**Micro servo for small radio-control aircraft**

**Who and why**
- Flyers of park planes and small gliders need a light, cheap servo that moves a control surface by pushrod.

**Performance at 4.8 V**
- Stall torque 0.118 N·m, for seconds at a time; 14 N of pull at the outermost horn hole
- 4 N held there steadily
- Speed 500°/s unloaded; 2.1 W drawn when stalled
- At least 40° each way for 1 to 2 ms pulses at 50 to 70 Hz, and at least 10 mm of pushrod travel
- Free play at the horn no more than 2°
- At least four lever lengths; pushrods may leave on any side

**Size and mass**
- 9 g complete with lead
- At most 16 mm below the mounting face and 33 mm high overall

**Must fit**
- Opening 22.5 × 11.3 mm, with a lead relief in one end
- 2 mm screws on 28.6 mm centres, in grommets with 4.6 mm seats for a 2 mm plate
- 15-tooth micro spline, 3.9 mm across, so that flyers can change horns
- Pushrod wire 0.9 mm
- Keyed three-way receiver plug, 2.54 mm pitch, 0.64 mm pins

**Environment**
- Dry-weather flying; no water protection needed

**Business**
- 200,000 a year
- Factory cost aim: US$2.50

**Maker**
- We mould small plastic parts and assemble by hand.
- Our moulds open in a straight line, without slides.

# The design

**A ratio with little room**

I start with the pushrod. Ten millimetres of travel from 40° each way needs a hole at 10 / (2 × sin 40°) = 7.8 mm or more. A longer arm costs pull. I put the outer hole at 8.5 mm: travel is 10.9 mm, and 14 N there asks 0.119 N·m.

The motor has to be small. A brushed can of 8 × 6 × 12 mm runs at 18,000 rpm on 4.8 V. Behind the bridge and lead it gets 0.44 A, which is 2.1 W, and stalls at 0.92 mN·m. I take 90% for each gear stage. Over four stages the torque needs a ratio of at least 0.119 / (0.00092 × 0.656) = 197. The speed allows at most 108,000 / 500 = 216. The ratio must fall between them.

Three stages would be cheaper, but even with one stage's loss saved, each would need about 5.6:1. At the last stage a nine-tooth pinion of module 0.3 would then drive a 51-tooth wheel 16 mm across, which would overhang a case that fits the opening by more than 2 mm a side. So there are four stages: 47/9 × 48/12 × 36/12 × 29/9 = 202. That gives 0.122 N·m stalled and 535°/s free.

**Three axes in a 22 mm case**

The body is 22.1 × 10.9 mm, which leaves 0.2 mm a side in the opening. Laid flat, the motor needs a right-angle mesh, and end to end with an 8 mm potentiometer it takes all 20 mm inside. I stand it upright at one end. The body then reaches 14 mm below the lugs. A can 3 mm longer would need 17 mm and break the limit.

The output stands at the other end, with the potentiometer directly under it. Driving the potentiometer through its own gear pair would free its position but put backlash into the feedback. Here its shaft is keyed into the output gear, and it also serves as the axle of the second gear. One steel pin between output and motor carries the first and third gears. The axes stand 5.8 and 5.52 mm apart, and no wheel is wider than 9.44 mm. The case runs 0.1 mm clear of the widest and keeps 0.6 mm of wall beside it.

The case could split lengthwise, but that would cut every bearing in half. I use three pieces. The middle case has a deck that fixes motor, pin and potentiometer in one moulding. Gears go on from above; motor, potentiometer and board go in from below. The top case carries the lugs and the output bearing, so the pushrod's pull goes straight to the mounting. Closed grommet holes would lengthen the lugs, so the seats are open forks and the servo is 32 mm overall.

All three are moulded in PA6, which fills the thin walls and serves as a bearing. Two springy tabs hold the potentiometer. Windows through the deck let straight-moving mould steel form their barbs.

**Teeth and shafts at stall**

Tooth force grows from about 1 N at the motor to 3.7, 11 and 31 N, so the faces grow too: 0.7, 1.1, 2.0 and 3.6 mm. At the output wheel, 0.118 N·m on a 4.43 mm working radius is 27 N. With a form factor of about 0.38, that is 27 / (3.6 × 0.3 × 0.38), or about 65 MPa at the root. Plain nylon yields near 45 MPa, so the three slow gears are glass filled. Such grades break above 100 MPa, but repeated stalls lower that, so the teeth need a life test before release. The three gears alternate between PBT and nylon so that no like pair meshes. The first gear carries little and stays plain nylon.

Brass wheels would be stronger. The four wheels hold about 0.5 cm³, which is about 4 g in brass and 0.7 g in plastic, and the whole servo may weigh 9 g. Moulding also gives wheel and pinion in one shot, which suits the cost. Only the motor pinion is brass, turned from drawn pinion wire, because little material is left round its bore.

The cost aim also rules out ball bearings. The output journal is 4.4 mm across and runs in a 4.45 mm bore through the 1.8 mm roof. The potentiometer shaft steadies the gear from below. In the worst direction, the pushrod pulls with 14 N at 4.9 mm above the bearing and the teeth push with 29 N at 2.9 mm below it. Over 8.45 mm to the deck, that puts 18 N on the shaft. Bending where it enters the gear is 18 × 3.75 / 0.216, or about 315 MPa. Brass would bend, so I specify a hardened stainless shaft of 1.3 mm. The 1.0 mm gear pin sees 33 N at 2.0 mm from its upper seat: 33 × 6.55 × 2.0 / 8.55 / 0.098 is about 515 MPa. It is hardened too.

A lug on the output gear meets two faces in the turret at ±90°, well outside the commanded range. Stalled there, it presses with 0.118 / 0.0036 = 33 N on about 1.1 mm², or 29 MPa, which the nylon bears.

The horn is a nylon cross, so a pushrod can leave on any side. Its holes give five lever lengths: 4.5, 5.8, 6.5, 7.8 and 8.5 mm. At the hub's edge the long arm sees 14 × 5 / 3.7 = 19 MPa.

**Board, lead and closing up**

The board is 0.8 mm FR4 and lies under the potentiometer, whose three pins reach straight through it, so apart from the lead only the motor needs loose wires. The board carries an analogue control chip and an H-bridge. The three lead cores leave through a notch in the lower seam. A 0.25 mm rib there squeezes the insulation, so that a tug does not reach the solder.

Motor, potentiometer, plug, pin and screws are bought. The order of assembly is:

1. Press the pin into the middle case and the pinion onto the motor.
2. Push motor and potentiometer in from below.
3. Stack the first, second, third and output gears from above, greased, and lower the top case over them.
4. Turn the case over, drop in the board and solder it.
5. Close the cover with four screws that reach the top case.
6. Add label, horn and horn screw, then the plug.

The screws and two pry notches in the seam let the case be opened again.

**Against the brief**

- Torque and pull: to be tested. I calculate 0.122 N·m against the 0.119 that 14 N needs, so the margin is thin.
- Steady 4 N: to be tested. It takes about 0.12 A and heats the winding with 0.15 W.
- Speed: to be tested; 535°/s calculated.
- Stall power: to be tested; 4.8 V × 0.44 A = 2.1 W.
- 40° each way on 1 to 2 ms pulses: to be tested on the finished circuit. The stops leave room for it.
- Pushrod travel: to be tested with that angle; 40° each way gives 10.9 mm.
- Free play: missed. I estimate 2.2° with every clearance open. Closer fits would risk binding. Even so, before release the output journal and the last mesh must together give up at least 0.2°, or about 0.016 mm at the 4.43 mm working radius. The teeth alone may vary by 0.02 mm, so trial mouldings must show that the horn keeps within 2° and the gears still turn freely, and the gears may have to be sorted by size.
- Lever lengths and pushrod sides: met, with five lengths on four arms.
- Mass: 9 g by adding up the pieces, with no margin; to be weighed.
- Depth and height: met, at 14.0 mm below the lugs and 29.95 mm to the top of the horn screw.
- Opening, mounting, spline, pushrod wire and plug: met by their sizes. The body has 0.2 mm a side and its lead at one end; 4.6 mm seats stand 28.6 mm apart in 2.0 mm lugs; the spline has 15 teeth and is 3.9 mm across; 1.0 mm holes take the 0.9 mm wire; the keyed plug has three sockets for 0.64 mm pins at 2.54 mm.
- Dry use: met. There are no seals.
- Cost at 200,000 a year: not costed. Bought parts, moulding and hand assembly must be priced against the US$2.50 before release. Moulded gears, plain bearings and moulds without slides serve it.

There are three more weaknesses, and all stay open. There is no clutch, so a horn forced by hand strips teeth; the client has yet to say whether a warning to flyers is enough. At full stall current a jammed linkage would overheat the motor, in about a minute by my estimate. I therefore specify a control chip that cuts the motor back to 0.18 A once a stall has lasted 5 s; the model doesn't include this cutback yet. That still holds 4 × 0.18 / 0.12 = 6 N, and it heats the winding with 0.34 W instead of 2.0 W. A heating test has yet to confirm current and delay, and the control chip may cost more. And the gear moulds must hold 0.02 mm on teeth and 0.01 mm on bores, which is hard to keep up at this volume; a production trial must show that it can be done, or every gear has to be gauged. The model doesn't yet have the closer fits due before release: its output journal and last mesh still have the looser ones.

design.py (build123d, millimetres) builds the pieces and their assembly, and ends with product, the parts list, where each made piece names the folder of its shop programs. Its other words: bodies: what moves as one, the first standing still; joins: how the copies of a body hold; joints: a tree, each at 0 in the pose drawn; stops: copies that meet at the end of a range; couples: gears, screws, belts and cables; cables: drawn only; order: each copy with the way it comes from, and how far; show: about six seconds of the product at work; stands: false if it is held, hung or bolted down; mounted: what a wall, door or bench holds; yearly: how many are made in a year; spec: the ratings, loads, sizes and flows of such a product; drives: what moves each axis; tools: tool points with their payload. Part 1 of 2:

FILE: design.py
"""9 g analog micro servo: three-piece case, four spur stages, potentiometer feedback, cross horn."""
from collections import namedtuple
from functools import cache
from math import acos, cos, hypot, pi, radians, sin, tan

from build123d import *


# Case: the length runs along y, with the label end toward -y
WIDTH, LENGTH, DECK_Z = 10.9, 22.1, 20.1
CORNER_R = 0.9
SEAM_Z = 14.0  # upper seam and lug underside: the case is widest here
DRAFT = 0.5
SEAM_BREAK = 0.1
EDGE_R, BLEND_R = 0.25, 0.15
OUTPUT_Y = 5.2

# Top case
LUG_SPAN, LUG_T, LUG_EDGE_R, LUG_ROOT_R = 32.0, 2.0, 0.12, 0.5
FORK_CENTRES, FORK_D, FORK_TIP_R = 28.6, 4.6, 0.2
RIB_W, RIB_H, RIB_TOP_Y, RIB_FOOT_Y, RIB_R = 1.6, 1.2, 12.8, 13.5, 0.55
DIMPLE_AT, DIMPLE_D, DIMPLE_DEPTH, PIP_D = (3.9, 14.9), 0.8, 0.15, 0.35
SLOPE_Y, SLOPE_DROP = -6.8, 1.3
PAD_W, PAD_FOOT_W, PAD_Y, PAD_FOOT_Y, PAD_R = 10.1, 10.2, -10.3, -10.85, 0.5
LABEL_W, LABEL_L, LABEL_T, LABEL_Y, LABEL_R, LABEL_GAP = 9.5, 5.4, 0.1, -7.3, 0.2, 0.1
TURRET_D, SHOULDER_Z = 11.0, 23.6
CONE_D, PLATFORM_D, PLATFORM_Z = 10.0, 8.5, 24.5
BOSS_W, CAP_Y, CAP_D, CAP_Z = 5.8, -0.9, 3.0, 24.8

# Lower seam and bottom cover
LOW_SEAM_Z, HIGH_SEAM_Z, STEP_Y, STEP_RUN = 6.4, 8.4, -2.1, 0.2
PRY_X, PRY_W, PRY_H, PRY_DEPTH = 3.1, 2.2, 0.35, 0.5
NOSE_Z, NOSE_R = 4.4, 2.0
NOTCH_X, NOTCH_Y, NOTCH_Z, NOTCH_R = 3.2, 9.1, 5.5, 0.9
BEVEL_Y, BEVEL_ANGLE = 6.6, 35
FOOT_R = 0.4

# Horn, drawn from the underside of its hub
HORN_Z, HORN_ANGLE = 24.9, 51
HUB_D, HUB_H = 7.0, 3.0
ARM_T, ARM_ROOT_W, ARM_TIP_W, ARM_TIP_R, ARM_CROOK_R = 1.25, 4.3, 4.0, 1.8, 1.4
LONG_SPAN, SHORT_SPAN = 20.0, 18.5
LONG_HOLES, SHORT_HOLES, LINK_HOLE_D = (4.5, 6.5, 8.5), (5.8, 7.8), 1.0
RING_D, RING_H, WELL_D = 5.4, 0.5, 4.3
MARK_R, MARK_D, MARK_DEPTH = 4.1, 1.0, 0.1  # shallow dimples on the short arms, each with a pip
NIB_R, NIB_W, NIB_H = 3.25, 0.5, 0.12  # a nib runs out from the ring into each crook
SPLINE_TEETH, SPLINE_D, SPLINE_ROOT_D, SPLINE_H, SPLINE_TIGHT = 15, 3.9, 3.4, 2.8, 0.03  # Futaba 1F spline, a push fit
HORN_WEB = 1.1
HORN_HEAD_D, HORN_HEAD_H, HORN_SCREW_ANGLE = 4.1, 1.15, 5
HORN_SCREW_D, HORN_SCREW_L = 1.7, 5

# Gear train, 47/9 x 48/12 x 36/12 x 29/9 = 202:1
# Precision moulds hold teeth, spline and gear centres to 0.02, and bores and journal to 0.01; nylon sizes are those in room air.
# With all bearing play pushed open, every mesh keeps a contact ratio of 1.2 or more.
# The three slow gears are glass filled, in two unlike resins by turns; their pinions have 0.6 of rim round the bore.
Teeth = namedtuple("Teeth", "module count shift tip_r root_r")
PRESSURE_ANGLE, THINNING = 20, 0.05  # each tooth is thinned by so many modules for backlash
MOTOR_PINION = Teeth(0.2, 9, 0.5, 1.18, 0.73)
FIRST_WHEEL = Teeth(0.2, 47, -0.88, 4.72, 4.3)
FIRST_PINION = Teeth(0.2, 12, 0.35, 1.47, 1.02)
SECOND_WHEEL = Teeth(0.2, 48, -1.21, 4.71, 4.29)
SECOND_PINION = Teeth(0.25, 12, 0.2, 1.8, 1.27)
THIRD_WHEEL = Teeth(0.25, 36, -0.88, 4.44, 3.95)
LAST_PINION = Teeth(0.3, 9, 0.55, 1.77, 1.12)
OUTPUT_WHEEL = Teeth(0.3, 29, -0.2, 4.63, 3.97)
CENTRES, MOTOR_CENTRES = 5.8, 5.52
PIN_Y = OUTPUT_Y - CENTRES  # 0.3 off the middle of its cap, so that full teeth clear the walls
MOTOR_Y = PIN_Y - MOTOR_CENTRES
GEAR1_FACE, GEAR2_FACE, GEAR3_FACE, OUTPUT_FACE = 0.7, 1.1, 2.0, 3.6
END_FLOAT, WHEEL_GAP = 0.05, 0.3  # three end floats lie in each stack; two neighbouring wheels can close by four at most
GEAR1_Z = 14.2
GEAR2_Z = GEAR1_Z + GEAR1_FACE + WHEEL_GAP
GEAR3_Z = GEAR2_Z + GEAR2_FACE + WHEEL_GAP
OUTPUT_Z = GEAR3_Z + GEAR3_FACE + WHEEL_GAP
RUNNING, SNUG, LOCATING, LEAD_IN = 0.03, 0.02, 0.01, 0.15
TIGHT, SHAFT_TIGHT = 0.04, 0.01
GATE_X, GATE_WELL_D, GATE_WELL_DEPTH = -2.6, 1.4, 0.25  # a gate's stub stays in this well; its weld line runs down the middle of a tooth
GATE_NOTCH_ARC, GATE_NOTCH_DEPTH, GATE_NOTCH_DRAFT = 48, 0.4, 10  # the output gear's gate lies in this notch, under the horn's seat
COLLAR_H = 0.15  # a plain collar on each pinion takes the end thrust
PIN_D, PIN_L, PIN_Z, PIN_FLOAT = 1.0, 12, 11.85, 0.3
JOURNAL_D, JOURNAL_PLAY, THRUST_D = 4.4, 0.05, 6.2
CORING_D, CORING_HUB_D, CORING_DEPTH = 6.0, 3.4, 2.4
KEY_ROUND_L, KEY_L, KEY_FLOAT = 2.3, 3.8, 0.25  # the shaft enters the output gear full round, and only its end is flatted
TRAVEL, STOP_ARC, STOP_INNER_R, STOP_R, STOP_Z, STOP_BEVEL, STOP_PLAY = 90, 40, 2.95, 4.3, 23.6, 0.4, 0.15

# Inside of the case
WALL, END_WALL, ROOM_R, RIM_LEAD_IN = 1.0, 1.2, 0.5, 0.3
WHEEL_ROOM_R, PINION_ROOM_R = 4.85, 2.05  # leaves 0.6 of wall beside the wheels
GEAR_ROOF_Z = 22.7
BED_Z, BED_UNDER_Z, SPIGOT_PLAY = 14.5, 13.1, 0.03  # the middle case's gear deck
BED_WELL_R, BED_WELL_L = FIRST_WHEEL.tip_r + 0.1, 5.6  # the deck is sunk to the seam under the first gear
SEAT_H, SEAT_WALL, PIN_PAD_D, SHAFT_PAD_D = 2.8, 0.8, 2.4, 3.2
TAB_ANGLES, TAB_W, TAB_T, TAB_SLOT = (225, 315), 1.6, 0.6, 1.0
BARB, BARB_L, BARB_PLAY = 0.35, 1.0, 0.15
SHUT_OFF = 3  # draft where mould steel shuts on steel: the flanks of the tabs and of their windows
SEAT_RIB_W, POCKET_RIB_PITCH, POCKET_SIDE_L, SEAT_CORING_W = 0.7, 2.0, 1.5, 2.2
TONGUE_H, TONGUE_Y = 0.8, -3.55
POST_X, POST_Y, POST_W, POST_L = 3.95, 7.55, 0.8, 0.9
PEGS = [(side * 2.9, -1.7) for side in (-1, 1)]
PEG_D, PEG_HOLE_D, PEG_L, PEG_POINT, PEG_POST_W, PEG_POST_REACH = 0.9, 1.0, 1.8, 0.5, 1.3, 0.5
BACKSTOP_D, BACKSTOP_BORE, BACKSTOP_GAP, MOTOR_SIDE_GAP = 4.6, 3.0, 0.25, 0.1
SCREW_D, SCREW_HEAD_D, SCREW_HEAD_H, SCREW_THREAD_L = 1.0, 1.6, 0.5, 3.5
LONG_SCREW_L, SHORT_SCREW_L, COUNTERBORE_D, COUNTERBORE_H = 16, 11, 1.8, 0.7
SCREW_HOLE_D, PILOT_DEPTH, SCREW_BOSS_D = 1.1, 4.8, 2.2
PILOT_RATIO = 0.8
LONG_SCREWS = [(side * 3.8, -9.4) for side in (-1, 1)]
SHORT_SCREWS = [(side * 4.1, 9.95) for side in (-1, 1)]

# Motor and potentiometer, drawn from the faces that bear under the gear deck
MOTOR_D, MOTOR_FLATS, MOTOR_L, MOTOR_CAP_L = 8.0, 6.0, 11.0, 1.5
MOTOR_NOSE_D, MOTOR_NOSE_H, MOTOR_TAIL_D, MOTOR_TAIL_H = 3.0, 0.7, 2.4, 0.3
MOTOR_SHAFT_D, MOTOR_SHAFT_L, MOTOR_PLAY = 0.8, 2.7, 0.01
KNURL_RIDGES, KNURL_H, KNURL_W, KNURL_L = 8, 0.04, 0.1, 1.2  # the ridges take up the scatter of the pinion's drilled bore
MOTOR_TAG_X, MOTOR_TAG_H = 3.0, 0.85
MOTOR_FOOT_Z = BED_UNDER_Z - MOTOR_L
PINION_Z, PINION_L, PINION_CHAMFER = 14.0, 1.8, 0.1
POT_D, POT_H, POT_FLAT, POT_BUSH_D, POT_BUSH_H = 8.0, 3.0, 3.6, 3.0, 0.4
POT_SHAFT_D, POT_SHAFT_FLAT = 1.3, 1.05  # steel: it carries the lower end of the output gear, and brass would bend
POT_PIN_Y, POT_PITCH, POT_PIN_W, POT_PIN_L = -2.9, 1.8, 0.5, 7.3  # the pins reach straight through the board
TAG_W, TAG_T = 0.8, 0.25

# Board, wires, lead and plug
BOARD_W, BOARD_FRONT_Y, BOARD_BACK_Y, BOARD_T, BOARD_R, BOARD_Z = 8.3, -2.95, 7.85, 0.8, 0.5, 3.4
PAD_PITCH, WIRE_PADS_Y, LEAD_PADS_Y = 1.5, -1.95, 6.85
WIRE_HOLE_D, POT_HOLE_D = 0.55, 0.7
WIRE_D, LEAD_D, LEAD_PLAY = 0.5, 0.9, 0.04
PINCH_H, PINCH_W = 0.25, 0.6  # the rib squeezes the lead's insulation by about a quarter of its diameter
LEAD_Z = HIGH_SEAM_Z - (LEAD_D + LEAD_PLAY) / 2
MOTOR_PADS = [(side * PAD_PITCH / 2, WIRE_PADS_Y) for side in (-1, 1)]
POT_PADS = [(k * POT_PITCH, OUTPUT_Y + POT_PIN_Y) for k in (-1, 0, 1)]
LEAD_PADS = [(k * PAD_PITCH, LEAD_PADS_Y) for k in (-1, 0, 1)]
PLUG_L, PLUG_W, PLUG_T, PLUG_PITCH, PLUG_PIN = 14.0, 7.9, 2.6, 2.54, 0.64  # Futaba J plug
PLUG_KEY_W, PLUG_KEY_T, PLUG_CONTACT, PLUG_CONTACT_L = 1.2, 0.7, 1.6, 11.5
COIL_AT, COIL_R, COIL_TURNS, COIL_OUT, COIL_TAIL = (-11.3, 15.3), 4.0, 3, 200, 6.5

UP = (Align.CENTER, Align.CENTER, Align.MIN)
DOWN = (Align.CENTER, Align.CENTER, Align.MAX)


def level(z):
    return Plane.XY.offset(z)


def lean(z):
    """What the draft takes off each side of the case at height z."""
    return abs(z - SEAM_Z) * tan(radians(DRAFT))


def drafted(plan, z0, z1, angle=DRAFT):
    """A plan, true to size at z0, run up or down to z1; it narrows on the way, or widens if the angle is negative."""
    with BuildPart() as prism:
        extrude(level(z0) * plan, amount=z1 - z0)
        draft([f for f in prism.faces() if abs(f.normal_at().Z) < 0.5], level(z0), angle if z1 > z0 else -angle)
    return prism.part


def case_prism(z0, z1, length=LENGTH, inset=0.0, r=CORNER_R):
    """The drafted outline of the case from z0, the end nearer the seam, to z1."""
    off = 2 * (inset + lean(z0))
    with BuildSketch() as plan:
        RectangleRounded(WIDTH - off, length - off, r - lean(z0))
    return drafted(plan.sketch, z0, z1)


def across(points, width=2 * WIDTH):
    """A side profile of (y, z) points, run across the case."""
    with BuildPart() as bar:
        with BuildSketch(Plane.YZ):
            Polygon(*points, align=None)
        extrude(amount=width / 2, both=True)
    return bar.part


def turned(points, y=0.0, rounds=()):
    """A profile of (r, z) points, turned about an upright axis; rounds: (index of a point, radius)."""
    with BuildPart() as body:
        with BuildSketch(Plane.XZ.offset(-y)) as profile:
            Polygon(*points, align=None)
            for k, radius in rounds:
                fillet(profile.vertices().sort_by_distance((*points[k], 0))[0], radius)
        revolve(axis=Axis((0, y, 0), (0, 0, 1)))
    return body.part


def stud(d, z0, z1, edge_r, y=0.0):
    """A round boss with a rounded edge, blended into the face at z0."""
    foot = d / 2 + 2 * BLEND_R
    return turned([(0, z0 - BLEND_R), (foot, z0 - BLEND_R), (foot, z0), (d / 2, z0), (d / 2 - 0.03, z1), (0, z1)], y, [(3, BLEND_R), (4, edge_r)])


def dimple(d, depth):
    """A shallow round dimple under z = 0, with a pip left in its middle."""
    with BuildPart() as hollow:
        Cone(d / 2 - depth, d / 2, depth, align=DOWN)
        with Locations((0, 0, -depth)):
            Cone(PIP_D / 2, PIP_D / 4, 0.7 * depth, align=UP, mode=Mode.SUBTRACT)
    return hollow.part


def below_seam():
    """All that lies under the stepped lower seam."""
    low, high = LOW_SEAM_Z, HIGH_SEAM_Z
    return across([(-2 * LENGTH, -DECK_Z), (2 * LENGTH, -DECK_Z), (2 * LENGTH, high), (STEP_Y + STEP_RUN, high), (STEP_Y, low), (-2 * LENGTH, low)], 6 * WIDTH)


def lug_plate():
    with BuildPart() as lugs:
        with BuildSketch(mode=Mode.PRIVATE) as plan:
            RectangleRounded(WIDTH, LUG_SPAN, CORNER_R)
            with GridLocations(0, FORK_CENTRES, 1, 2):
                Circle(FORK_D / 2, mode=Mode.SUBTRACT)
            fillet([v for v in plan.vertices() if abs(v.X) < FORK_D / 2 and abs(v.Y) > LUG_SPAN / 2 - 0.01], FORK_TIP_R)
        add(drafted(plan.sketch, SEAM_Z, SEAM_Z + LUG_T))
        fillet(lugs.edges().group_by(Axis.Z)[-1], LUG_EDGE_R)
    return lugs.part


def rib_bar():
    """One bar whose two ends are the ribs on one side of the lugs."""
    foot, top = SEAM_Z + LUG_T - 2 * LUG_EDGE_R, SEAM_Z + LUG_T + RIB_H
    with BuildPart() as rib:
        add(across([(-RIB_FOOT_Y, foot), (RIB_FOOT_Y, foot), (RIB_TOP_Y, top), (-RIB_TOP_Y, top)], RIB_W))
        fillet(rib.edges().group_by(Axis.Z)[1], RIB_R)
        fillet(rib.edges().group_by(Axis.Z)[-1], LUG_EDGE_R)
    return rib.part


def pinion_boss():
    with BuildPart() as boss:
        for width, z0, z1 in ((BOSS_W + 4 * BLEND_R, DECK_Z - EDGE_R, DECK_Z), (BOSS_W, DECK_Z, SHOULDER_Z)):
            with BuildSketch(level(z0)):
                with Locations((0, (CAP_Y + OUTPUT_Y) / 2)):
                    SlotCenterToCenter(OUTPUT_Y - CAP_Y, width, rotation=90)
            extrude(amount=z1 - z0, taper=2 * DRAFT)
        fillet(boss.edges().group_by(Axis.Z)[-1], EDGE_R)
        fillet(boss.faces().filter_by(Plane.XY).sort_by(Axis.Z)[1].inner_wires()[0].edges(), BLEND_R)
        add(stud(CAP_D, SHOULDER_Z, CAP_Z, EDGE_R, CAP_Y))
    return boss.part


def top_case_skin():
    end, lug_z, slope_z = LENGTH / 2, SEAM_Z + LUG_T, DECK_Z - SLOPE_DROP
    with BuildPart() as skin:
        # Gear housing, falling toward the label end
        add(case_prism(SEAM_Z, DECK_Z))
        add(across([(-end, slope_z), (SLOPE_Y, DECK_Z), (SLOPE_Y, CAP_Z), (-end, CAP_Z)]), mode=Mode.SUBTRACT)
        fillet([e for e in skin.edges() if e.bounding_box().min.Z > lug_z and e.bounding_box().size.X < WIDTH - CORNER_R], EDGE_R)
        # Flat pad for the label
        for z, width, front in ((slope_z - 0.1, PAD_FOOT_W, PAD_FOOT_Y), (DECK_Z, PAD_W, PAD_Y)):
            with BuildSketch(level(z)):
                with Locations((0, (front + LABEL_Y + LABEL_L / 2) / 2)):
                    RectangleRounded(width, LABEL_Y + LABEL_L / 2 - front, PAD_R)
        loft(ruled=True)
        # Forked lugs with their ribs and root blends
        add(lug_plate())
        with GridLocations(WIDTH - RIB_W, 0, 2, 1):
            add(rib_bar())
        root = end - lean(lug_z + LUG_ROOT_R) - 0.01
        with BuildSketch(Plane.YZ):
            with Locations((0, lug_z)):
                Rectangle(2 * (root + LUG_ROOT_R), 2 * LUG_ROOT_R - 0.1)
            with Locations(*[(side * (root + LUG_ROOT_R), lug_z + LUG_ROOT_R - 0.01) for side in (-1, 1)]):
                Circle(LUG_ROOT_R, mode=Mode.SUBTRACT)
        extrude(amount=WIDTH / 2 - RIB_W + LUG_EDGE_R, both=True)
        # Turret, flush with the sides, and the capped boss over the gear pin
        foot, sunk = TURRET_D / 2 + 1.2 * BLEND_R, DECK_Z - 2 * EDGE_R
        add(turned([(0, sunk), (foot, sunk), (foot, DECK_Z), (TURRET_D / 2, DECK_Z), (TURRET_D / 2 - 0.04, SHOULDER_Z), (CONE_D / 2, SHOULDER_Z),
                    (PLATFORM_D / 2, PLATFORM_Z), (0, PLATFORM_Z)], OUTPUT_Y, [(3, BLEND_R), (4, EDGE_R), (6, EDGE_R)]))
        add(pinion_boss())
        add(case_prism(SEAM_Z, CAP_Z + 1, 2 * LUG_SPAN), mode=Mode.INTERSECT)
        with BuildSketch(level(DECK_Z)):
            with Locations((0, LABEL_Y)):
                RectangleRounded(LABEL_W + 2 * LABEL_GAP, LABEL_L + 2 * LABEL_GAP, LABEL_R + LABEL_GAP)
        extrude(amount=-LABEL_T, mode=Mode.SUBTRACT)
        with Locations((*DIMPLE_AT, lug_z)):
            add(dimple(DIMPLE_D, DIMPLE_DEPTH), mode=Mode.SUBTRACT)
    return skin.part


def middle_case_skin():
    with BuildPart() as skin:
        add(case_prism(SEAM_Z, LOW_SEAM_Z - 1))
        add(below_seam(), mode=Mode.SUBTRACT)
        chamfer([e for e in skin.edges() if e.bounding_box().size.Z < HIGH_SEAM_Z - LOW_SEAM_Z + 0.1 and e.bounding_box().size.X < WIDTH - CORNER_R], SEAM_BREAK)
    return skin.part


def bevel(inset=0.0):
    """All that lies under the cover's bevel."""
    start, run = BEVEL_Y - inset / sin(radians(BEVEL_ANGLE)), LENGTH / 2
    return across([(start - run, -run * tan(radians(BEVEL_ANGLE))), (start + run, -run * tan(radians(BEVEL_ANGLE))), (start + run, run * tan(radians(BEVEL_ANGLE)))])


def corner_notches(grow=0.0):
    """Room for the screw heads under the cover's output-end corners."""
    with BuildSketch() as plan:
        RectangleRounded(WIDTH / 2 + 2 * grow, WIDTH / 2 + 2 * grow, NOTCH_R + grow)
    notch = drafted(plan.sketch, NOTCH_Z + grow, 0, -DRAFT)
    with BuildPart() as notches:
        with Locations(*[(side * (NOTCH_X + WIDTH / 4), NOTCH_Y + WIDTH / 4) for side in (-1, 1)]):
            add(notch)
    return notches.part


def bottom_cover_skin():
    with BuildPart() as skin:
        with BuildSketch(mode=Mode.PRIVATE) as plan:
            Rectangle(WIDTH - 2 * lean(NOSE_Z), LENGTH - 2 * lean(NOSE_Z))
            fillet(plan.vertices().group_by(Axis.Y)[0], NOSE_R)
            fillet(plan.vertices().group_by(Axis.Y)[-1], CORNER_R - lean(NOSE_Z))
        add(drafted(plan.sketch, NOSE_Z, 0))
        add(bevel(), mode=Mode.SUBTRACT)
        fillet([e for e in skin.edges() if e.bounding_box().max.Z < NOSE_Z - 0.1 and e.bounding_box().size.X < WIDTH - CORNER_R], FOOT_R)
        add(case_prism(HIGH_SEAM_Z, NOSE_Z) & below_seam())
        add(corner_notches(), mode=Mode.SUBTRACT)
        with Locations(*[(side * PRY_X, -LENGTH / 2, LOW_SEAM_Z) for side in (-1, 1)]):
            Box(PRY_W, 2 * PRY_DEPTH, PRY_H, align=DOWN, mode=Mode.SUBTRACT)
    return skin.part


def horn_skin():
    top = HUB_H + ARM_T
    with BuildPart() as horn:
        with BuildSketch(level(HUB_H)) as cross:
            for span, angle in ((LONG_SPAN, 0), (SHORT_SPAN, 90)):
                Polygon((span / 2, -ARM_TIP_W / 2), (span / 2, ARM_TIP_W / 2), (0, ARM_ROOT_W / 2), (-span / 2, ARM_TIP_W / 2),
                        (-span / 2, -ARM_TIP_W / 2), (0, -ARM_ROOT_W / 2), align=None, rotation=angle)
            fillet([v for v in cross.vertices() if hypot(v.X, v.Y) > HUB_D], ARM_TIP_R)
            fillet([v for v in cross.vertices() if hypot(v.X, v.Y) < HUB_D / 2], ARM_CROOK_R)
        extrude(amount=ARM_T)
        fillet(horn.edges().group_by(Axis.Z)[-1], EDGE_R)
        add(turned([(0, 0), (HUB_D / 2 - 0.05, 0), (HUB_D / 2, HUB_H), (0, HUB_H)], rounds=[(1, EDGE_R)]))
        add(stud(RING_D, top, top + RING_H, EDGE_R))
        with BuildSketch(level(top)):
            with PolarLocations((RING_D / 2 + NIB_R - NIB_W) / 2, 4, start_angle=45):
                SlotOverall(NIB_R - RING_D / 2 + NIB_W, NIB_W)
        extrude(amount=NIB_H)
        with Locations(*[(side * r, 0, top) for r in LONG_HOLES for side in (-1, 1)], *[(0, side * r, top) for r in SHORT_HOLES for side in (-1, 1)]):
            CounterSinkHole(LINK_HOLE_D / 2, LINK_HOLE_D / 2 + 0.08, ARM_T, 90)
    return horn.part


def mouth(x, y, z, d, way):
    """The lead-in of a hole of diameter d that opens at z and runs up (1) or down (-1) from there."""
    with BuildPart() as cone:
        with Locations(Location((x, y, z), (0 if way > 0 else 180, 0, 0))):
            Cone(d / 2 + LEAD_IN, d / 2, LEAD_IN, align=UP)
    return cone.part


def gear_room_plan(inset=0.0):
    """The inside of the top case at the seam, between its four screw bosses."""
    with BuildSketch() as plan:
        Rectangle(WIDTH - 2 * (WALL + inset), LENGTH - 2 * (END_WALL + inset))
        for x, y in LONG_SCREWS + SHORT_SCREWS:
            with Locations((x + WALL * x / abs(x), y + WALL * y / abs(y))):
                side = SCREW_BOSS_D + 2 * (WALL + inset)
                RectangleRounded(side, side, SCREW_BOSS_D / 2 + inset, mode=Mode.SUBTRACT)
    return plan.sketch


def sector(r, arc):
    """A sector about the origin, centred on +y."""
    with BuildSketch() as fan:
        with BuildLine():
            rim = CenterArc((0, 0), r, 90 - arc / 2, arc)
            Polyline(rim @ 1, (0, 0), rim @ 0)
        make_face()
    return fan.sketch


def stop_ring(z0, arc, play=0.0):
    """The stop lug, or with play its track: it rises outside the output bearing and is bevelled under the turret's cone."""
    inner, outer, top = STOP_INNER_R - play, STOP_R + play, STOP_Z + 1.3 * play
    with BuildPart() as ring:
        add(turned([(inner, z0), (outer, z0), (outer, top - STOP_BEVEL), (outer - STOP_BEVEL, top), (inner, top)]))
        extrude(level(z0) * sector(2 * STOP_R, arc), amount=top - z0, mode=Mode.INTERSECT)
    return ring.part


def corner_plan(screws):
    """The columns round these screws, each run out into its corner of the case."""
    with BuildSketch() as plan:
        with Locations(*[(x + WALL * x / abs(x), y + WALL * y / abs(y)) for x, y in screws]):
            RectangleRounded(SCREW_BOSS_D + 2 * WALL, SCREW_BOSS_D + 2 * WALL, SCREW_BOSS_D / 2)
    return plan.sketch


def front_columns_plan():
    """The guides of the long screws: they fill both corners beside the motor."""
    x = abs(LONG_SCREWS[0][0]) - SCREW_BOSS_D / 2
    with BuildSketch() as plan:
        with Locations(*[(side * (x + WIDTH / 4), MOTOR_Y - POCKET_SIDE_L) for side in (-1, 1)]):
            Rectangle(WIDTH / 2, LENGTH / 2, align=(Align.CENTER, Align.MAX))
    return plan.sketch


def flatted(d, flat):
    """A circle with one flat, at that distance from its centre on the -y side."""
    with BuildSketch() as face:
        Circle(d / 2)
        with Locations((0, -flat - d / 2)):
            Rectangle(d, d, mode=Mode.SUBTRACT)
    return face.sketch


def motor_plan(grow=0.0):
    with BuildSketch() as face:
        Circle((MOTOR_D + grow) / 2)
        Rectangle(2 * MOTOR_D, MOTOR_FLATS + grow, mode=Mode.INTERSECT)
    return face.sketch


def polar(r, angle):
    return r * cos(angle), r * sin(angle)


def spline_plan(grow=0.0):
    pitch = 2 * pi / SPLINE_TEETH
    tooth = ((SPLINE_ROOT_D, -0.36), (SPLINE_D, -0.13), (SPLINE_D, 0.13), (SPLINE_ROOT_D, 0.36))
    with BuildSketch() as face:
        Polygon(*[polar((d + grow) / 2, (k + share) * pitch) for k in range(SPLINE_TEETH) for d, share in tooth], align=None)
    return face.sketch


@cache
def gear_plan(teeth):
    """Involute teeth whose roots are one arc, tangent to both flanks; the first tooth points to +x."""
    module, count, shift, tip_r, root_r = teeth
    alpha, pitch = radians(PRESSURE_ANGLE), 2 * pi / count
    pitch_r = module * count / 2
    base_r, thickness = pitch_r * cos(alpha), module * (pi / 2 + 2 * shift * tan(alpha) - THINNING)

    def roll(r):
        return acos(min(base_r / r, 1))

    def half_angle(r):
        return thickness / (2 * pitch_r) + tan(alpha) - alpha - tan(roll(r)) + roll(r)

    def root_under(r):
        """How deep the arc reaches that leaves the flanks at radius r."""
        gap = pitch / 2 - half_angle(r)
        return r * (cos(roll(r)) - sin(gap)) / cos(gap + roll(r))

    foot_r = min((root_r + module * k / 500 for k in range(500)), key=lambda r: abs(root_under(r) - root_r))
    start_r = max(base_r, foot_r)
    radii = [start_r + (tip_r - start_r) * share for share in (0, 0.03, 0.1, 0.25, 0.5, 0.75, 1)]
    rising, falling = ([polar(r, side * half_angle(r)) for r in radii] for side in (-1, 1))
    feet = polar(foot_r, half_angle(start_r)), polar(foot_r, pitch - half_angle(start_r))
    with BuildLine() as tooth:
        Spline(*rising)
        ThreePointArc(rising[-1], (tip_r, 0), falling[-1])
        Spline(*falling)
        ThreePointArc(feet[0], polar(root_r, pitch / 2), feet[1])
        if start_r > foot_r:
            Line(falling[0], feet[0])
            Line(feet[1], polar(start_r, pitch - half_angle(start_r)))
    with BuildSketch() as face:
        make_face([edge.rotate(Axis.Z, 360 * k / count) for k in range(count) for edge in tooth.edges()])
    return face.sketch


def make_top_case():
    ceiling, end = DECK_Z - WALL, LENGTH / 2 - END_WALL
    with BuildPart() as room:
        add(drafted(gear_room_plan(), SEAM_Z, ceiling))
        add(across([(-end, ceiling - WALL), (-end + 2 * WALL, ceiling), (-end, ceiling)]), mode=Mode.SUBTRACT)
        for y, top in ((PIN_Y, ceiling), (OUTPUT_Y, GEAR_ROOF_Z)):
            with Locations((0, y, SEAM_Z)):
                Cone(WHEEL_ROOM_R, WHEEL_ROOM_R - lean(top), top - SEAM_Z, align=UP)
        with BuildSketch(level(ceiling)):
            with Locations((0, (PIN_Y + OUTPUT_Y) / 2)):
                SlotCenterToCenter(CENTRES, 2 * PINION_ROOM_R, rotation=90)
        extrude(amount=GEAR_ROOF_Z - ceiling, taper=DRAFT)
        # Track of the stop lug: its two ends are the stops
        track = stop_ring(GEAR_ROOF_Z, 2 * TRAVEL + STOP_ARC, STOP_PLAY)
        with Locations((0, OUTPUT_Y, 0)):
            add(track)
    with BuildPart() as case:
        add(top_case_skin())
        add(room.part, mode=Mode.SUBTRACT)
        # Output bearing through the whole roof, pin seat and pilot holes
        holes = [(0, OUTPUT_Y, GEAR_ROOF_Z, JOURNAL_D + JOURNAL_PLAY, PLATFORM_Z - GEAR_ROOF_Z),
                 (0, PIN_Y, GEAR_ROOF_Z, PIN_D + LOCATING, PIN_Z + PIN_L + PIN_FLOAT - GEAR_ROOF_Z)]
        holes += [(x, y, SEAM_Z, PILOT_RATIO * SCREW_D, PILOT_DEPTH) for x, y in LONG_SCREWS + SHORT_SCREWS]
        for x, y, z, d, depth in holes:
            with Locations((x, y, z)):
                Cylinder(d / 2, depth, align=UP, mode=Mode.SUBTRACT)
            add(mouth(x, y, z, d, 1), mode=Mode.SUBTRACT)
    return case.part


def at_tabs(shape):
    """A shape drawn on +x of the potentiometer's axis, at each of its tabs."""
    return [Location((0, OUTPUT_Y, 0), (0, 0, angle)) * shape for angle in TAB_ANGLES]


def pot_tab():
    """A springy tab whose barb catches under the potentiometer."""
    inner, catch = POT_D / 2 + SNUG, BED_UNDER_Z - POT_H - BARB_PLAY
    with BuildPart() as tab:
        with BuildSketch(Plane.XZ):
            Polygon((inner, BED_UNDER_Z), (inner, catch), (inner - BARB, catch), (inner - BARB, catch - LEAD_IN), (inner + SNUG, catch - BARB_L),
                    (inner + TAB_T - 0.1, catch - BARB_L), (inner + TAB_T, BED_UNDER_Z), align=None)
        extrude(amount=TAB_W, both=True)
        with BuildSketch(mode=Mode.PRIVATE) as plan:
            Rectangle(2 * POT_D, TAB_W)
        add(drafted(plan.sketch, BED_UNDER_Z, catch - BARB_L, SHUT_OFF), mode=Mode.INTERSECT)
    return tab.part


def tab_window():
    """The way of the steel that forms a barb's catching face, down through the gear deck."""
    inner, drop = POT_D / 2 + SNUG, POT_H + BARB_PLAY
    with BuildPart() as window:
        with BuildSketch(mode=Mode.PRIVATE) as plan:
            with Locations((inner, 0)):
                Rectangle(2 * WALL, TAB_W - 2 * drop * tan(radians(SHUT_OFF)))
        add(drafted(plan.sketch, BED_UNDER_Z - drop, BED_Z, -SHUT_OFF))
        split(bisect_by=Plane.YZ.offset(inner), keep=Keep.BOTTOM)
    return window.part


def peg_post():
    """A post that hangs beside the motor pocket: the board drops over its pointed peg, onto its foot."""
    foot = BOARD_Z + BOARD_T
    with BuildPart() as post:
        with BuildSketch(mode=Mode.PRIVATE) as plan:
            with Locations((0, -PEG_POST_REACH / 2)):
                SlotCenterToCenter(PEG_POST_REACH, PEG_POST_W, rotation=90)
        add(drafted(plan.sketch, foot, BED_UNDER_Z, -DRAFT))
        add(turned([(0, foot), (PEG_D / 2, foot), (PEG_D / 2, foot - PEG_L + PEG_POINT), (PEG_D / 5, foot - PEG_L), (0, foot - PEG_L)]))
    return post.part


def make_middle_case():
    seat_z, inset = BED_UNDER_Z - SEAT_H, WALL + lean(LOW_SEAM_Z)
    cross_y, seat_r = MOTOR_Y + MOTOR_FLATS / 2 + SEAT_WALL, POT_D / 2 + SEAT_WALL
    with BuildPart() as room:
        with BuildSketch(mode=Mode.PRIVATE) as plan:
            RectangleRounded(WIDTH - 2 * inset, LENGTH - 2 * inset, ROOM_R)
        add(drafted(plan.sketch, LOW_SEAM_Z, BED_UNDER_Z))
        # Walls and ribs of the motor pocket, and the columns of the long screws
        with BuildSketch(mode=Mode.PRIVATE) as plan:
            with Locations((0, cross_y)):
                Rectangle(WIDTH, cross_y - MOTOR_Y + POCKET_SIDE_L, align=(Align.CENTER, Align.MAX))
                with GridLocations(POCKET_RIB_PITCH, 0, 2, 1):
                    Rectangle(SEAT_RIB_W, LENGTH / 2, align=(Align.CENTER, Align.MAX))
            add(front_columns_plan())
        add(drafted(plan.sketch, LOW_SEAM_Z, BED_UNDER_Z, -DRAFT), mode=Mode.SUBTRACT)
        # Potentiometer seat, cored toward the end wall, and the web that carries the gear pin
        with BuildSketch(level(BED_UNDER_Z)):
            with Locations((0, OUTPUT_Y)):
                RegularPolygon(seat_r, 8, major_radius=False, rotation=22.5)
            with Locations((0, OUTPUT_Y - seat_r * tan(pi / 8))):
                Rectangle(WIDTH, LENGTH, align=(Align.CENTER, Align.MIN))
            with Locations(*[(side * (SEAT_RIB_W + SEAT_CORING_W) / 2, OUTPUT_Y) for side in (-1, 1)]):
                Rectangle(SEAT_CORING_W, LENGTH / 2, align=(Align.CENTER, Align.MIN), mode=Mode.SUBTRACT)
            with Locations((0, PIN_Y)):
                Rectangle(PIN_PAD_D, 2 * (PIN_Y - cross_y + SEAT_WALL))
            for angle in TAB_ANGLES:
                with Locations(Location((0, OUTPUT_Y, 0), (0, 0, angle))):
                    Rectangle(seat_r + SNUG, TAB_W + 2 * TAB_SLOT, align=(Align.MIN, Align.CENTER), mode=Mode.SUBTRACT)
        extrude(amount=-SEAT_H, mode=Mode.SUBTRACT)
        # Columns of the short screws, and the roots of the rear board posts
        with BuildSketch(level(seat_z)):
            add(corner_plan(SHORT_SCREWS))
            with Locations(*[(side * (POST_X + WALL / 2), POST_Y) for side in (-1, 1)]):
                Rectangle(POST_W + WALL, POST_L)
        extrude(amount=HIGH_SEAM_Z - seat_z, mode=Mode.SUBTRACT)
    with BuildPart() as case:
        add(middle_case_skin())
        add(room.part, mode=Mode.SUBTRACT)
        # Gear deck: its edge is the spigot for the top case
        with BuildSketch(level(SEAM_Z)):
            add(gear_room_plan(SPIGOT_PLAY))
        extrude(amount=BED_Z - SEAM_Z)
        chamfer(case.edges().group_by(Axis.Z)[-1], LEAD_IN)
        # Thrust pads of the two stacks; deck and taller pad are cut back for the first gear
        with Locations((0, OUTPUT_Y, BED_Z)):
            Cylinder(SHAFT_PAD_D / 2, GEAR2_Z - END_FLOAT - BED_Z, align=UP)
        with BuildSketch(level(SEAM_Z)):
            with Locations((0, PIN_Y)):
                Circle(BED_WELL_R)
                Rectangle(WIDTH, BED_WELL_L)
        extrude(amount=GEAR2_Z - SEAM_Z, mode=Mode.SUBTRACT)
        with Locations((0, PIN_Y, SEAM_Z)):
            Cylinder(PIN_PAD_D / 2, GEAR1_Z - END_FLOAT - SEAM_Z, align=UP)
        # The board lies against four posts and is located by two pegs; the rear posts also locate the cover
        with BuildSketch(mode=Mode.PRIVATE) as plan:
            Rectangle(POST_W, POST_L)
        rear_post, front_post = drafted(plan.sketch, HIGH_SEAM_Z, BOARD_Z + BOARD_T), peg_post()
        with Locations((-POST_X, POST_Y), (POST_X, POST_Y)):
            add(rear_post)
        with Locations(*PEGS):
            add(front_post)
        # Tongues that locate the cover at the label end
        with BuildSketch(level(LOW_SEAM_Z)):
            with Locations((0, -LENGTH / 2 + inset + SPIGOT_PLAY)):
                with GridLocations(POCKET_RIB_PITCH, 0, 2, 1):
                    Rectangle(SEAT_RIB_W, WALL, align=(Align.CENTER, Align.MIN))
            with Locations((-POST_X, TONGUE_Y), (POST_X, TONGUE_Y)):
                Rectangle(POST_W, POST_L)
        extrude(amount=-TONGUE_H)
        # Motor pocket: tight at the top, flared below
        pocket = Pos(0, MOTOR_Y) * motor_plan(-TIGHT)
        extrude(level(seat_z) * pocket, amount=SEAT_H, mode=Mode.SUBTRACT)
        add(drafted(pocket, seat_z, BOARD_Z, -2 * DRAFT), mode=Mode.SUBTRACT)
        # Potentiometer seat with its clocking flat and two tabs
        seat = Pos(0, OUTPUT_Y) * flatted(POT_D - TIGHT, POT_FLAT)
        extrude(level(seat_z) * seat, amount=SEAT_H, mode=Mode.SUBTRACT)
        add(drafted(seat, seat_z + 2 * LEAD_IN, seat_z, -10), mode=Mode.SUBTRACT)
        add(at_tabs(tab_window()), mode=Mode.SUBTRACT)
        add(at_tabs(pot_tab()))
        # Pilots of motor and potentiometer, shaft hole, screw holes and pin hole
        bush_top = BED_UNDER_Z + POT_BUSH_H + END_FLOAT
        holes = [(0, MOTOR_Y, BED_UNDER_Z, BED_Z, MOTOR_NOSE_D + LOCATING), (0, OUTPUT_Y, BED_UNDER_Z, bush_top, POT_BUSH_D + SNUG),
                 (0, OUTPUT_Y, bush_top, GEAR2_Z, POT_SHAFT_D + RUNNING)]
        holes += [(x, y, z, BED_Z, SCREW_HOLE_D) for screws, z in ((SHORT_SCREWS, HIGH_SEAM_Z), (LONG_SCREWS, LOW_SEAM_Z)) for x, y in screws]
        for x, y, z0, z1, d in holes:
            with Locations((x, y, z0)):
                Cylinder(d / 2, z1 - z0, align=UP, mode=Mode.SUBTRACT)
            add(mouth(x, y, z0, d, 1), mode=Mode.SUBTRACT)
        with Locations((0, PIN_Y, PIN_Z)):
            Cylinder((PIN_D - SHAFT_TIGHT) / 2, GEAR1_Z - PIN_Z, align=UP, mode=Mode.SUBTRACT)
        add(mouth(0, PIN_Y, GEAR1_Z - END_FLOAT, PIN_D - SHAFT_TIGHT, -1), mode=Mode.SUBTRACT)
    return case.part


def cover_columns():
    with BuildPart() as columns:
        for corner in front_columns_plan().faces():
            add(drafted(corner, LOW_SEAM_Z, WALL, -DRAFT))
        add(drafted(Pos(0, MOTOR_Y) * motor_plan(2 * MOTOR_SIDE_GAP), WALL, LOW_SEAM_Z, -DRAFT), mode=Mode.SUBTRACT)
    return columns.part


def make_bottom_cover():
    with BuildPart() as room:
        add(case_prism(HIGH_SEAM_Z, WALL, inset=WALL, r=ROOM_R + lean(WALL)))
        add(bevel(WALL), mode=Mode.SUBTRACT)
        add(corner_notches(WALL), mode=Mode.SUBTRACT)
        # Columns of the short screws
        extrude(level(NOTCH_Z + WALL) * corner_plan(SHORT_SCREWS), amount=HIGH_SEAM_Z - NOTCH_Z - WALL, mode=Mode.SUBTRACT)
        # Columns of the long screws, hollowed for the motor
        add(cover_columns(), mode=Mode.SUBTRACT)
        # Backstop: it stands clear of the motor's end cap, and round its bearing
        with BuildSketch(level(WALL)):
            with Locations((0, MOTOR_Y)):
                Circle(BACKSTOP_D / 2)
                Circle(BACKSTOP_BORE / 2, mode=Mode.SUBTRACT)
        extrude(amount=MOTOR_FOOT_Z - BACKSTOP_GAP - WALL, mode=Mode.SUBTRACT)
    with BuildPart() as cover:
        add(bottom_cover_skin())
        add(room.part, mode=Mode.SUBTRACT)
        # Lead-in along the inside of the rim, for the board, the posts and the tongues
        for z, y0, y1 in ((LOW_SEAM_Z, MOTOR_Y, STEP_Y), (HIGH_SEAM_Z, STEP_Y, NOTCH_Y - WALL)):
            inner = WIDTH / 2 - WALL - lean(z)
            with BuildSketch(Plane.XZ.offset(-y1)):
                with Locations((0, z)):
                    Trapezoid(2 * (inner + RIM_LEAD_IN), 3 * RIM_LEAD_IN, 60, rotation=180, align=(Align.CENTER, Align.MIN))
            extrude(amount=y1 - y0, mode=Mode.SUBTRACT)
        # Notch for the lead, and the rib that pinches it against the middle case
        notch_w, notch_h = 3 * LEAD_D + 2 * LEAD_PLAY, LEAD_D + LEAD_PLAY
        with BuildSketch(Plane.XZ.offset(-LENGTH / 2)):
            with Locations((0, HIGH_SEAM_Z)):
                RectangleRounded(notch_w, 2 * notch_h, LEAD_D / 2 - 0.1)
        extrude(amount=1.5 * WALL, mode=Mode.SUBTRACT)
        rib_y, floor = LENGTH / 2 - lean(LEAD_Z) - WALL / 2, HIGH_SEAM_Z - notch_h
        add(across([(rib_y - PINCH_W / 2, floor), (rib_y + PINCH_W / 2, floor), (rib_y + PINCH_W / 6, floor + PINCH_H), (rib_y - PINCH_W / 6, floor + PINCH_H)],
                   notch_w + WALL))
        # Screw holes
        with Locations(*[(x, y, NOTCH_Z) for x, y in SHORT_SCREWS]):
            Cylinder(SCREW_HOLE_D / 2, HIGH_SEAM_Z - NOTCH_Z, align=UP, mode=Mode.SUBTRACT)
        with Locations(*LONG_SCREWS):
            Cylinder(SCREW_HOLE_D / 2, LOW_SEAM_Z, align=UP, mode=Mode.SUBTRACT)
            Cylinder(COUNTERBORE_D / 2, COUNTERBORE_H, align=UP, mode=Mode.SUBTRACT)
    return cover.part


def make_label():
    with BuildPart() as label:
        with BuildSketch():
            RectangleRounded(LABEL_W, LABEL_L, LABEL_R)
        extrude(amount=LABEL_T)
    return label.part


def make_horn():
    top = HUB_H + ARM_T
    with BuildPart() as horn:
        add(horn_skin())
        with BuildSketch():
            add(spline_plan(-SPLINE_TIGHT))
        extrude(amount=SPLINE_H, mode=Mode.SUBTRACT)
        Cone(SPLINE_D / 2 + LEAD_IN, SPLINE_ROOT_D / 2 - LEAD_IN, 2 * LEAD_IN + (SPLINE_D - SPLINE_ROOT_D) / 2, align=UP, mode=Mode.SUBTRACT)
        with Locations((0, 0, top + RING_H)):
            CounterBoreHole(HORN_SCREW_D / 2 + 0.1, WELL_D / 2, top + RING_H - SPLINE_H - HORN_WEB)
        with Locations((0, -MARK_R, top), (0, MARK_R, top)):
            add(dimple(MARK_D, MARK_DEPTH), mode=Mode.SUBTRACT)
    return horn.part


def compound_gear(wheel, face, pinion, height, shaft_d):
    """A wheel with its pinion on top, running free on a shaft"""
    with BuildPart() as gear:
        extrude(gear_plan(wheel), amount=face)
        extrude(level(face) * gear_plan(pinion), amount=height - COLLAR_H - face)
        Cylinder(pinion.root_r - SNUG, height, align=UP)
        Cylinder((shaft_d + RUNNING) / 2, height, align=UP, mode=Mode.SUBTRACT)
        add(mouth(0, 0, 0, shaft_d + RUNNING, 1), mode=Mode.SUBTRACT)
        with Locations((GATE_X, 0, 0)):
            Cone(GATE_WELL_D / 2, GATE_WELL_D / 2 - GATE_WELL_DEPTH, GATE_WELL_DEPTH, align=UP, mode=Mode.SUBTRACT)
    return gear.part


def make_first_gear():
    return compound_gear(FIRST_WHEEL, GEAR1_FACE, FIRST_PINION, GEAR3_Z - END_FLOAT - GEAR1_Z, PIN_D)


def make_second_gear():
    return compound_gear(SECOND_WHEEL, GEAR2_FACE, SECOND_PINION, OUTPUT_Z - END_FLOAT - GEAR2_Z, POT_SHAFT_D)


def make_third_gear():
    return compound_gear(THIRD_WHEEL, GEAR3_FACE, LAST_PINION, GEAR_ROOF_Z - END_FLOAT - GEAR3_Z, PIN_D)


def make_output_gear():
    thrust, neck = GEAR_ROOF_Z - END_FLOAT - OUTPUT_Z, HORN_Z - OUTPUT_Z
    top, pilot_d = neck + SPLINE_H, PILOT_RATIO * HORN_SCREW_D
    with BuildPart() as gear:
        extrude(gear_plan(OUTPUT_WHEEL), amount=OUTPUT_FACE)
        lug = stop_ring(OUTPUT_Z + OUTPUT_FACE, STOP_ARC)
        with Locations((0, 0, -OUTPUT_Z)):
            add(lug)
        # Thrust collar, journal and spline
        add(turned([(0, OUTPUT_FACE), (THRUST_D / 2, OUTPUT_FACE), (THRUST_D / 2, thrust), (JOURNAL_D / 2, thrust), (JOURNAL_D / 2, neck - 0.1 - LEAD_IN),
                    (JOURNAL_D / 2 - LEAD_IN, neck - 0.1), (0, neck - 0.1)]))
        with BuildSketch(level(neck - 0.1)):
            add(spline_plan(), rotation=HORN_ANGLE)
        extrude(amount=SPLINE_H + 0.1)
        add(turned([(SPLINE_ROOT_D / 2 + 0.05, top), (SPLINE_D, top), (SPLINE_D, top - SPLINE_D / 2)]), mode=Mode.SUBTRACT)
        # Cored underside, and the seat for the potentiometer shaft, whose flat stands a little proud to take up the play
        add(turned([(CORING_HUB_D / 2, 0), (CORING_D / 2, 0), (CORING_D / 2 - 0.05, CORING_DEPTH), (CORING_HUB_D / 2 + 0.05, CORING_DEPTH)],
                   rounds=[(2, 0.3), (3, 0.3)]), mode=Mode.SUBTRACT)
        seat_d = POT_SHAFT_D + SNUG
        Cylinder(seat_d / 2, KEY_ROUND_L, align=UP, mode=Mode.SUBTRACT)
        extrude(flatted(seat_d, POT_SHAFT_FLAT - POT_SHAFT_D / 2 - SNUG), amount=KEY_L, mode=Mode.SUBTRACT)
        add(mouth(0, 0, 0, seat_d, 1), mode=Mode.SUBTRACT)
        with Locations((0, 0, top)):
            Hole(pilot_d / 2, HORN_SCREW_L - HORN_WEB + 0.6)
        add(mouth(0, 0, top, pilot_d, -1), mode=Mode.SUBTRACT)
        # Notch for the gate in the spline's end, two teeth wide
        add(drafted(Rot(0, 0, 90) * sector(SPLINE_D, GATE_NOTCH_ARC), top - GATE_NOTCH_DEPTH, top, -GATE_NOTCH_DRAFT), mode=Mode.SUBTRACT)
    return gear.part


def make_motor_pinion():
    tip, edge, bore = MOTOR_PINION.tip_r, PINION_CHAMFER, MOTOR_SHAFT_D - SHAFT_TIGHT
    with BuildPart() as pinion:
        extrude(gear_plan(MOTOR_PINION), amount=PINION_L)
        # The first wheel slides into mesh from above
        add(turned([(tip - edge, PINION_L), (tip + edge, PINION_L), (tip + edge, PINION_L - 2 * edge)]), mode=Mode.SUBTRACT)
        Cylinder(bore / 2, PINION_L, align=UP, mode=Mode.SUBTRACT)
        add(mouth(0, 0, 0, bore, 1), mode=Mode.SUBTRACT)
    return pinion.part


def make_control_board():
    with BuildPart() as board:
        with BuildSketch():
            with Locations((0, (BOARD_FRONT_Y + BOARD_BACK_Y) / 2)):
                RectangleRounded(BOARD_W, BOARD_BACK_Y - BOARD_FRONT_Y, BOARD_R)
            for places, d in ((MOTOR_PADS + LEAD_PADS, WIRE_HOLE_D), (POT_PADS, POT_HOLE_D), (PEGS, PEG_HOLE_D)):
                with Locations(*places):
                    Circle(d / 2, mode=Mode.SUBTRACT)
        extrude(amount=BOARD_T)
    return board.part


def make_motor_can():
    with BuildPart() as can:
        extrude(motor_plan(), amount=MOTOR_CAP_L - MOTOR_L)
        fillet(can.edges().group_by(Axis.Z)[-1], 0.3)
        Cylinder(MOTOR_NOSE_D / 2, MOTOR_NOSE_H, align=UP)
        with Locations((0, 0, MOTOR_NOSE_H)):
            Hole((MOTOR_SHAFT_D + MOTOR_PLAY) / 2)
    return can.part


def make_motor_end_cap():
    with BuildPart() as cap:
        extrude(level(-MOTOR_L) * motor_plan(), amount=MOTOR_CAP_L)
        chamfer(cap.edges().group_by(Axis.Z)[0], 0.2)
        with Locations((0, 0, -MOTOR_L)):
            Cylinder(MOTOR_TAIL_D / 2, MOTOR_TAIL_H, align=DOWN)
            with GridLocations(2 * MOTOR_TAG_X, 0, 2, 1):
                Box(TAG_W, TAG_T, MOTOR_TAG_H, align=DOWN)
            Cylinder((MOTOR_SHAFT_D + MOTOR_PLAY) / 2, MOTOR_CAP_L, align=UP, mode=Mode.SUBTRACT)
    return cap.part


def make_motor_shaft():
    with BuildPart() as shaft:
        with Locations((0, 0, MOTOR_SHAFT_L)):
            Cylinder(MOTOR_SHAFT_D / 2, MOTOR_SHAFT_L + MOTOR_L - END_FLOAT, align=DOWN)
        chamfer(shaft.edges().group_by(Axis.Z)[-1], 0.1)
        # Straight knurl: it bites into the pinion's bore
        with BuildSketch(level(PINION_Z - BED_UNDER_Z)):
            with PolarLocations(MOTOR_SHAFT_D / 2, KNURL_RIDGES):
                Polygon((KNURL_H, 0), (-KNURL_H, KNURL_W), (-KNURL_H, -KNURL_W), align=None)
        extrude(amount=KNURL_L)
    return shaft.part

def make_potentiometer():
    with BuildPart() as pot:
        extrude(flatted(POT_D, POT_FLAT), amount=-POT_H)
        chamfer(pot.edges().group_by(Axis.Z)[-1], 0.2)
        Cylinder(POT_BUSH_D / 2, POT_BUSH_H, align=UP)
        with Locations((0, POT_PIN_Y, -POT_H)):
            with GridLocations(POT_PITCH, 0, 3, 1):
                Box(POT_PIN_W, TAG_T, POT_PIN_L, align=DOWN)
        chamfer(pot.edges().filter_by(Axis.Y).group_by(Axis.Z)[0], LEAD_IN)
        with Locations((0, 0, POT_BUSH_H)):
            Hole((POT_SHAFT_D + RUNNING) / 2, POT_BUSH_H + POT_H - 0.5)
    return pot.part


def make_potentiometer_shaft():
    foot, key = 0.5 + END_FLOAT - POT_H, OUTPUT_Z + KEY_ROUND_L - KEY_FLOAT - BED_UNDER_Z
    with BuildPart() as shaft:
        with Locations((0, 0, foot)):
            Cylinder(POT_SHAFT_D / 2, key - foot, align=UP)
        extrude(level(key) * flatted(POT_SHAFT_D, POT_SHAFT_FLAT - POT_SHAFT_D / 2), amount=KEY_L - KEY_ROUND_L)
        chamfer(shaft.edges().group_by(Axis.Z)[-1], 0.1)
    return shaft.part


def make_gear_pin():
    with BuildPart() as pin:
        Cylinder(PIN_D / 2, PIN_L, align=UP)
        chamfer(pin.edges().filter_by(GeomType.CIRCLE), 0.1)
    return pin.part


def tapping_screw(d, length, head_d, head_h, crown, recess):
    """A cross-recessed screw for plastics: the head stands on z = 0 and the shank points down."""
    with BuildPart() as screw:
        with BuildSketch(Plane.XZ):
            with BuildLine():
                Polyline((0, head_h), (0, -length), (0.35 * d, -length), (d / 2, 0.3 * d - length), (d / 2, 0), (head_d / 2, 0), (head_d / 2, head_h - crown))
                ThreePointArc((head_d / 2, head_h - crown), (0.4 * head_d, head_h - 0.35 * crown), (recess / 2, head_h))
                Line((recess / 2, head_h), (0, head_h))
            make_face()
        revolve(axis=Axis.Z)
        depth = 0.85 * head_h
        for wing, wide, z in ((recess, 0.26 * recess, head_h), (0.4 * recess, 0.2 * recess, head_h - depth)):
            with BuildSketch(level(z)):
                corner = [(wing / 2, -wide / 2), (wing / 2, wide / 2), (wing / 4 + wide / 4, wide / 2), (wide / 2, wing / 4 + wide / 4)]
                Polygon(*[Vector(p).rotate(Axis.Z, 90 * k) for k in range(4) for p in corner], align=None)
        loft(ruled=True, mode=Mode.SUBTRACT)
    return screw.part


def make_horn_screw():
    return tapping_screw(HORN_SCREW_D, HORN_SCREW_L, HORN_HEAD_D, HORN_HEAD_H, 0.5, 2.2)


def make_long_case_screw():
    return tapping_screw(SCREW_D, LONG_SCREW_L, SCREW_HEAD_D, SCREW_HEAD_H, 0.12, 1.0)


def make_short_case_screw():
    return tapping_screw(SCREW_D, SHORT_SCREW_L, SCREW_HEAD_D, SCREW_HEAD_H, 0.12, 1.0)


def make_plug_housing():
    """Lies on z = 0; the wires enter at x = 0 and the pins at the far end."""
    with BuildPart() as plug:
        Box(PLUG_L, PLUG_W, PLUG_T, align=(Align.MIN, Align.CENTER, Align.MIN))
        chamfer(plug.edges().filter_by(Axis.X), 0.2)
        with Locations((PLUG_L, PLUG_W / 2 - 0.2, PLUG_T - 0.2)):
            Box(0.6 * PLUG_L, PLUG_KEY_W + 0.2, PLUG_KEY_T, align=(Align.MAX, Align.MIN, Align.MAX))
        for y in (-PLUG_PITCH, 0, PLUG_PITCH):
            with Locations((0, y, PLUG_T / 2)):
                Box(PLUG_L - WALL, PLUG_CONTACT, PLUG_CONTACT, align=(Align.MIN, Align.CENTER, Align.CENTER), mode=Mode.SUBTRACT)
                Box(PLUG_L, PLUG_PIN + 0.3, PLUG_PIN + 0.3, align=(Align.MIN, Align.CENTER, Align.CENTER), mode=Mode.SUBTRACT)
            with Locations((0.6 * PLUG_L, y, PLUG_T)):  # window for the contact's latch
                Box(2.5, PLUG_CONTACT - 0.4, PLUG_T / 2, align=DOWN, mode=Mode.SUBTRACT)
    return plug.part


def make_plug_contact():
    with BuildPart() as contact:
        Box(PLUG_CONTACT_L, PLUG_CONTACT, PLUG_CONTACT, align=(Align.MAX, Align.CENTER, Align.CENTER))
        Box(PLUG_CONTACT_L / 2, PLUG_PIN, PLUG_PIN, align=(Align.MAX, Align.CENTER, Align.CENTER), mode=Mode.SUBTRACT)
    return contact.part


def meshing(angle, teeth, other, toward):
    """How the gear `other` is turned to mesh with one that stands at `angle`; `toward` is the direction from that one to it."""
    return toward + 180 + 180 / other.count - (angle - toward) * teeth.count / other.count


GEAR3_ANGLE = meshing(0, OUTPUT_WHEEL, LAST_PINION, -90)
GEAR2_ANGLE = meshing(GEAR3_ANGLE, THIRD_WHEEL, SECOND_PINION, 90)
GEAR1_ANGLE = meshing(GEAR2_ANGLE, SECOND_WHEEL, FIRST_PINION, -90)
ROTOR_ANGLE = meshing(GEAR1_ANGLE, FIRST_WHEEL, MOTOR_PINION, -90)
PLUG_WAY = Vector(*polar(1, radians(COIL_OUT + 90)))
PLUG_AT = Vector(*COIL_AT) + Vector(*polar(COIL_R, radians(COIL_OUT))) + PLUG_WAY * COIL_TAIL
PLUG_PLACE = Location(PLUG_AT, (0, 0, COIL_OUT + 90)) * Location((0, PLUG_T / 2, PLUG_W / 2), (90, 0, 0))  # on its edge, key up


def way(*stations):
    """A cable's course as (point, direction) pairs; no wire crosses a joint."""
    return [["case", list(Vector(p)), list(Vector(d).normalized())] for p, d in stations]


def motor_wire(x, y):
    """From a motor tag round the backstop, then up into its pad on the board's open face."""
    tag, z = MOTOR_TAG_X * x / abs(x), MOTOR_FOOT_Z - MOTOR_TAG_H + WIRE_D / 2
    r, pad = BOARD_Z - z, Vector(x, y, z)
    inward = Vector(-x / abs(x), 1, 0).normalized()
    return way(((tag, MOTOR_Y + TAG_T / 2, z), (0, 1, 0)), (pad - inward * r, inward),
               (pad - (inward - Vector(0, 0, 1)) * r * (1 - sin(pi / 4)), inward + Vector(0, 0, 1)), ((x, y, BOARD_Z), (0, 0, 1)))


def lead_core(k):
    """Core k (-1, 0, 1): from its pad through the notch, round the coil in which the lead is packed, into the plug."""
    x, y = LEAD_PADS[k + 1]
    bend = LENGTH / 2 - WALL - 0.1 - y
    stations = [((x, y, BOARD_Z + BOARD_T), (0, 0, 1)),
                (((x + k * LEAD_D) / 2, y + bend * (1 - cos(pi / 4)), LEAD_Z - bend * (1 - sin(pi / 4))), (-0.2 * k, 1, 1)),
                ((k * LEAD_D, y + bend, LEAD_Z), (0, 1, 0)), ((k * LEAD_D, LENGTH / 2 + 0.5, LEAD_Z), (0, 1, 0))]
    layer, steps, first = LEAD_D + 0.1, 8 * COIL_TURNS + 3, radians(COIL_OUT - 135)
    top, r = PLUG_W / 2 + layer * steps / 8, COIL_R + k * LEAD_D
    stations.append((Vector(-COIL_R, LENGTH / 2 + 0.5, LEAD_Z) + Vector(*polar(r, first)), (-sin(first), cos(first), 0)))
    for step in range(steps + 1):
        angle = first + step * pi / 4
        stations.append((Vector(*COIL_AT, top - layer * step / 8) + Vector(*polar(r, angle)), (-sin(angle), cos(angle), -0.04)))
    for depth in (0, PLUG_L - WALL - PLUG_CONTACT_L):
        stations.append(((PLUG_PLACE * Pos(depth, -k * PLUG_PITCH, PLUG_T / 2)).position, PLUG_WAY))
    return way(*stations)


if __name__ == "__main__":
    long_screw, short_screw, contact = make_long_case_screw(), make_short_case_screw(), make_plug_contact()
    assembly = Compound(children=[
        Location((0, 0, 0)) * make_middle_case(),  # Middle case-1
        Location((0, 0, 0)) * make_top_case(),  # Top case-1
        Location((0, 0, 0)) * make_bottom_cover(),  # Bottom cover-1
        Location((0, LABEL_Y, DECK_Z - LABEL_T)) * make_label(),  # Label-1
        Location((0, OUTPUT_Y, HORN_Z), (0, 0, HORN_ANGLE)) * make_horn(),  # Horn-1
        Location((0, OUTPUT_Y, HORN_Z + SPLINE_H + HORN_WEB), (0, 0, HORN_SCREW_ANGLE)) * make_horn_screw(),  # Horn screw-1
        Location((0, OUTPUT_Y, OUTPUT_Z)) * make_output_gear(),  # Output gear-1
        Location((0, PIN_Y, GEAR3_Z), (0, 0, GEAR3_ANGLE)) * make_third_gear(),  # Third gear-1
        Location((0, OUTPUT_Y, GEAR2_Z), (0, 0, GEAR2_ANGLE)) * make_second_gear(),  # Second gear-1
        Location((0, PIN_Y, GEAR1_Z), (0, 0, GEAR1_ANGLE)) * make_first_gear(),  # First gear-1
        Location((0, MOTOR_Y, PINION_Z), (0, 0, ROTOR_ANGLE)) * make_motor_pinion(),  # Motor pinion-1
        Location((0, PIN_Y, PIN_Z)) * make_gear_pin(),  # Gear pin-1
        Location((0, MOTOR_Y, BED_UNDER_Z)) * make_motor_can(),  # Motor can-1
        Location((0, MOTOR_Y, BED_UNDER_Z)) * make_motor_end_cap(),  # Motor end cap-1
        Location((0, MOTOR_Y, BED_UNDER_Z)) * make_motor_shaft(),  # Motor shaft-1
        Location((0, OUTPUT_Y, BED_UNDER_Z)) * make_potentiometer(),  # Potentiometer-1
        Location((0, OUTPUT_Y, BED_UNDER_Z)) * make_potentiometer_shaft(),  # Potentiometer shaft-1
        Location((0, 0, BOARD_Z)) * make_control_board(),  # Control board-1
        *[Location((x, y, COUNTERBORE_H), (180, 0, 0)) * long_screw for x, y in LONG_SCREWS],  # Long case screw
        *[Location((x, y, NOTCH_Z), (180, 0, 0)) * short_screw for x, y in SHORT_SCREWS],  # Short case screw
        PLUG_PLACE * make_plug_housing(),  # Plug housing-1
        *[PLUG_PLACE * Pos(PLUG_L - WALL, k * PLUG_PITCH, PLUG_T / 2) * contact for k in (-1, 0, 1)],  # Plug contact
    ])
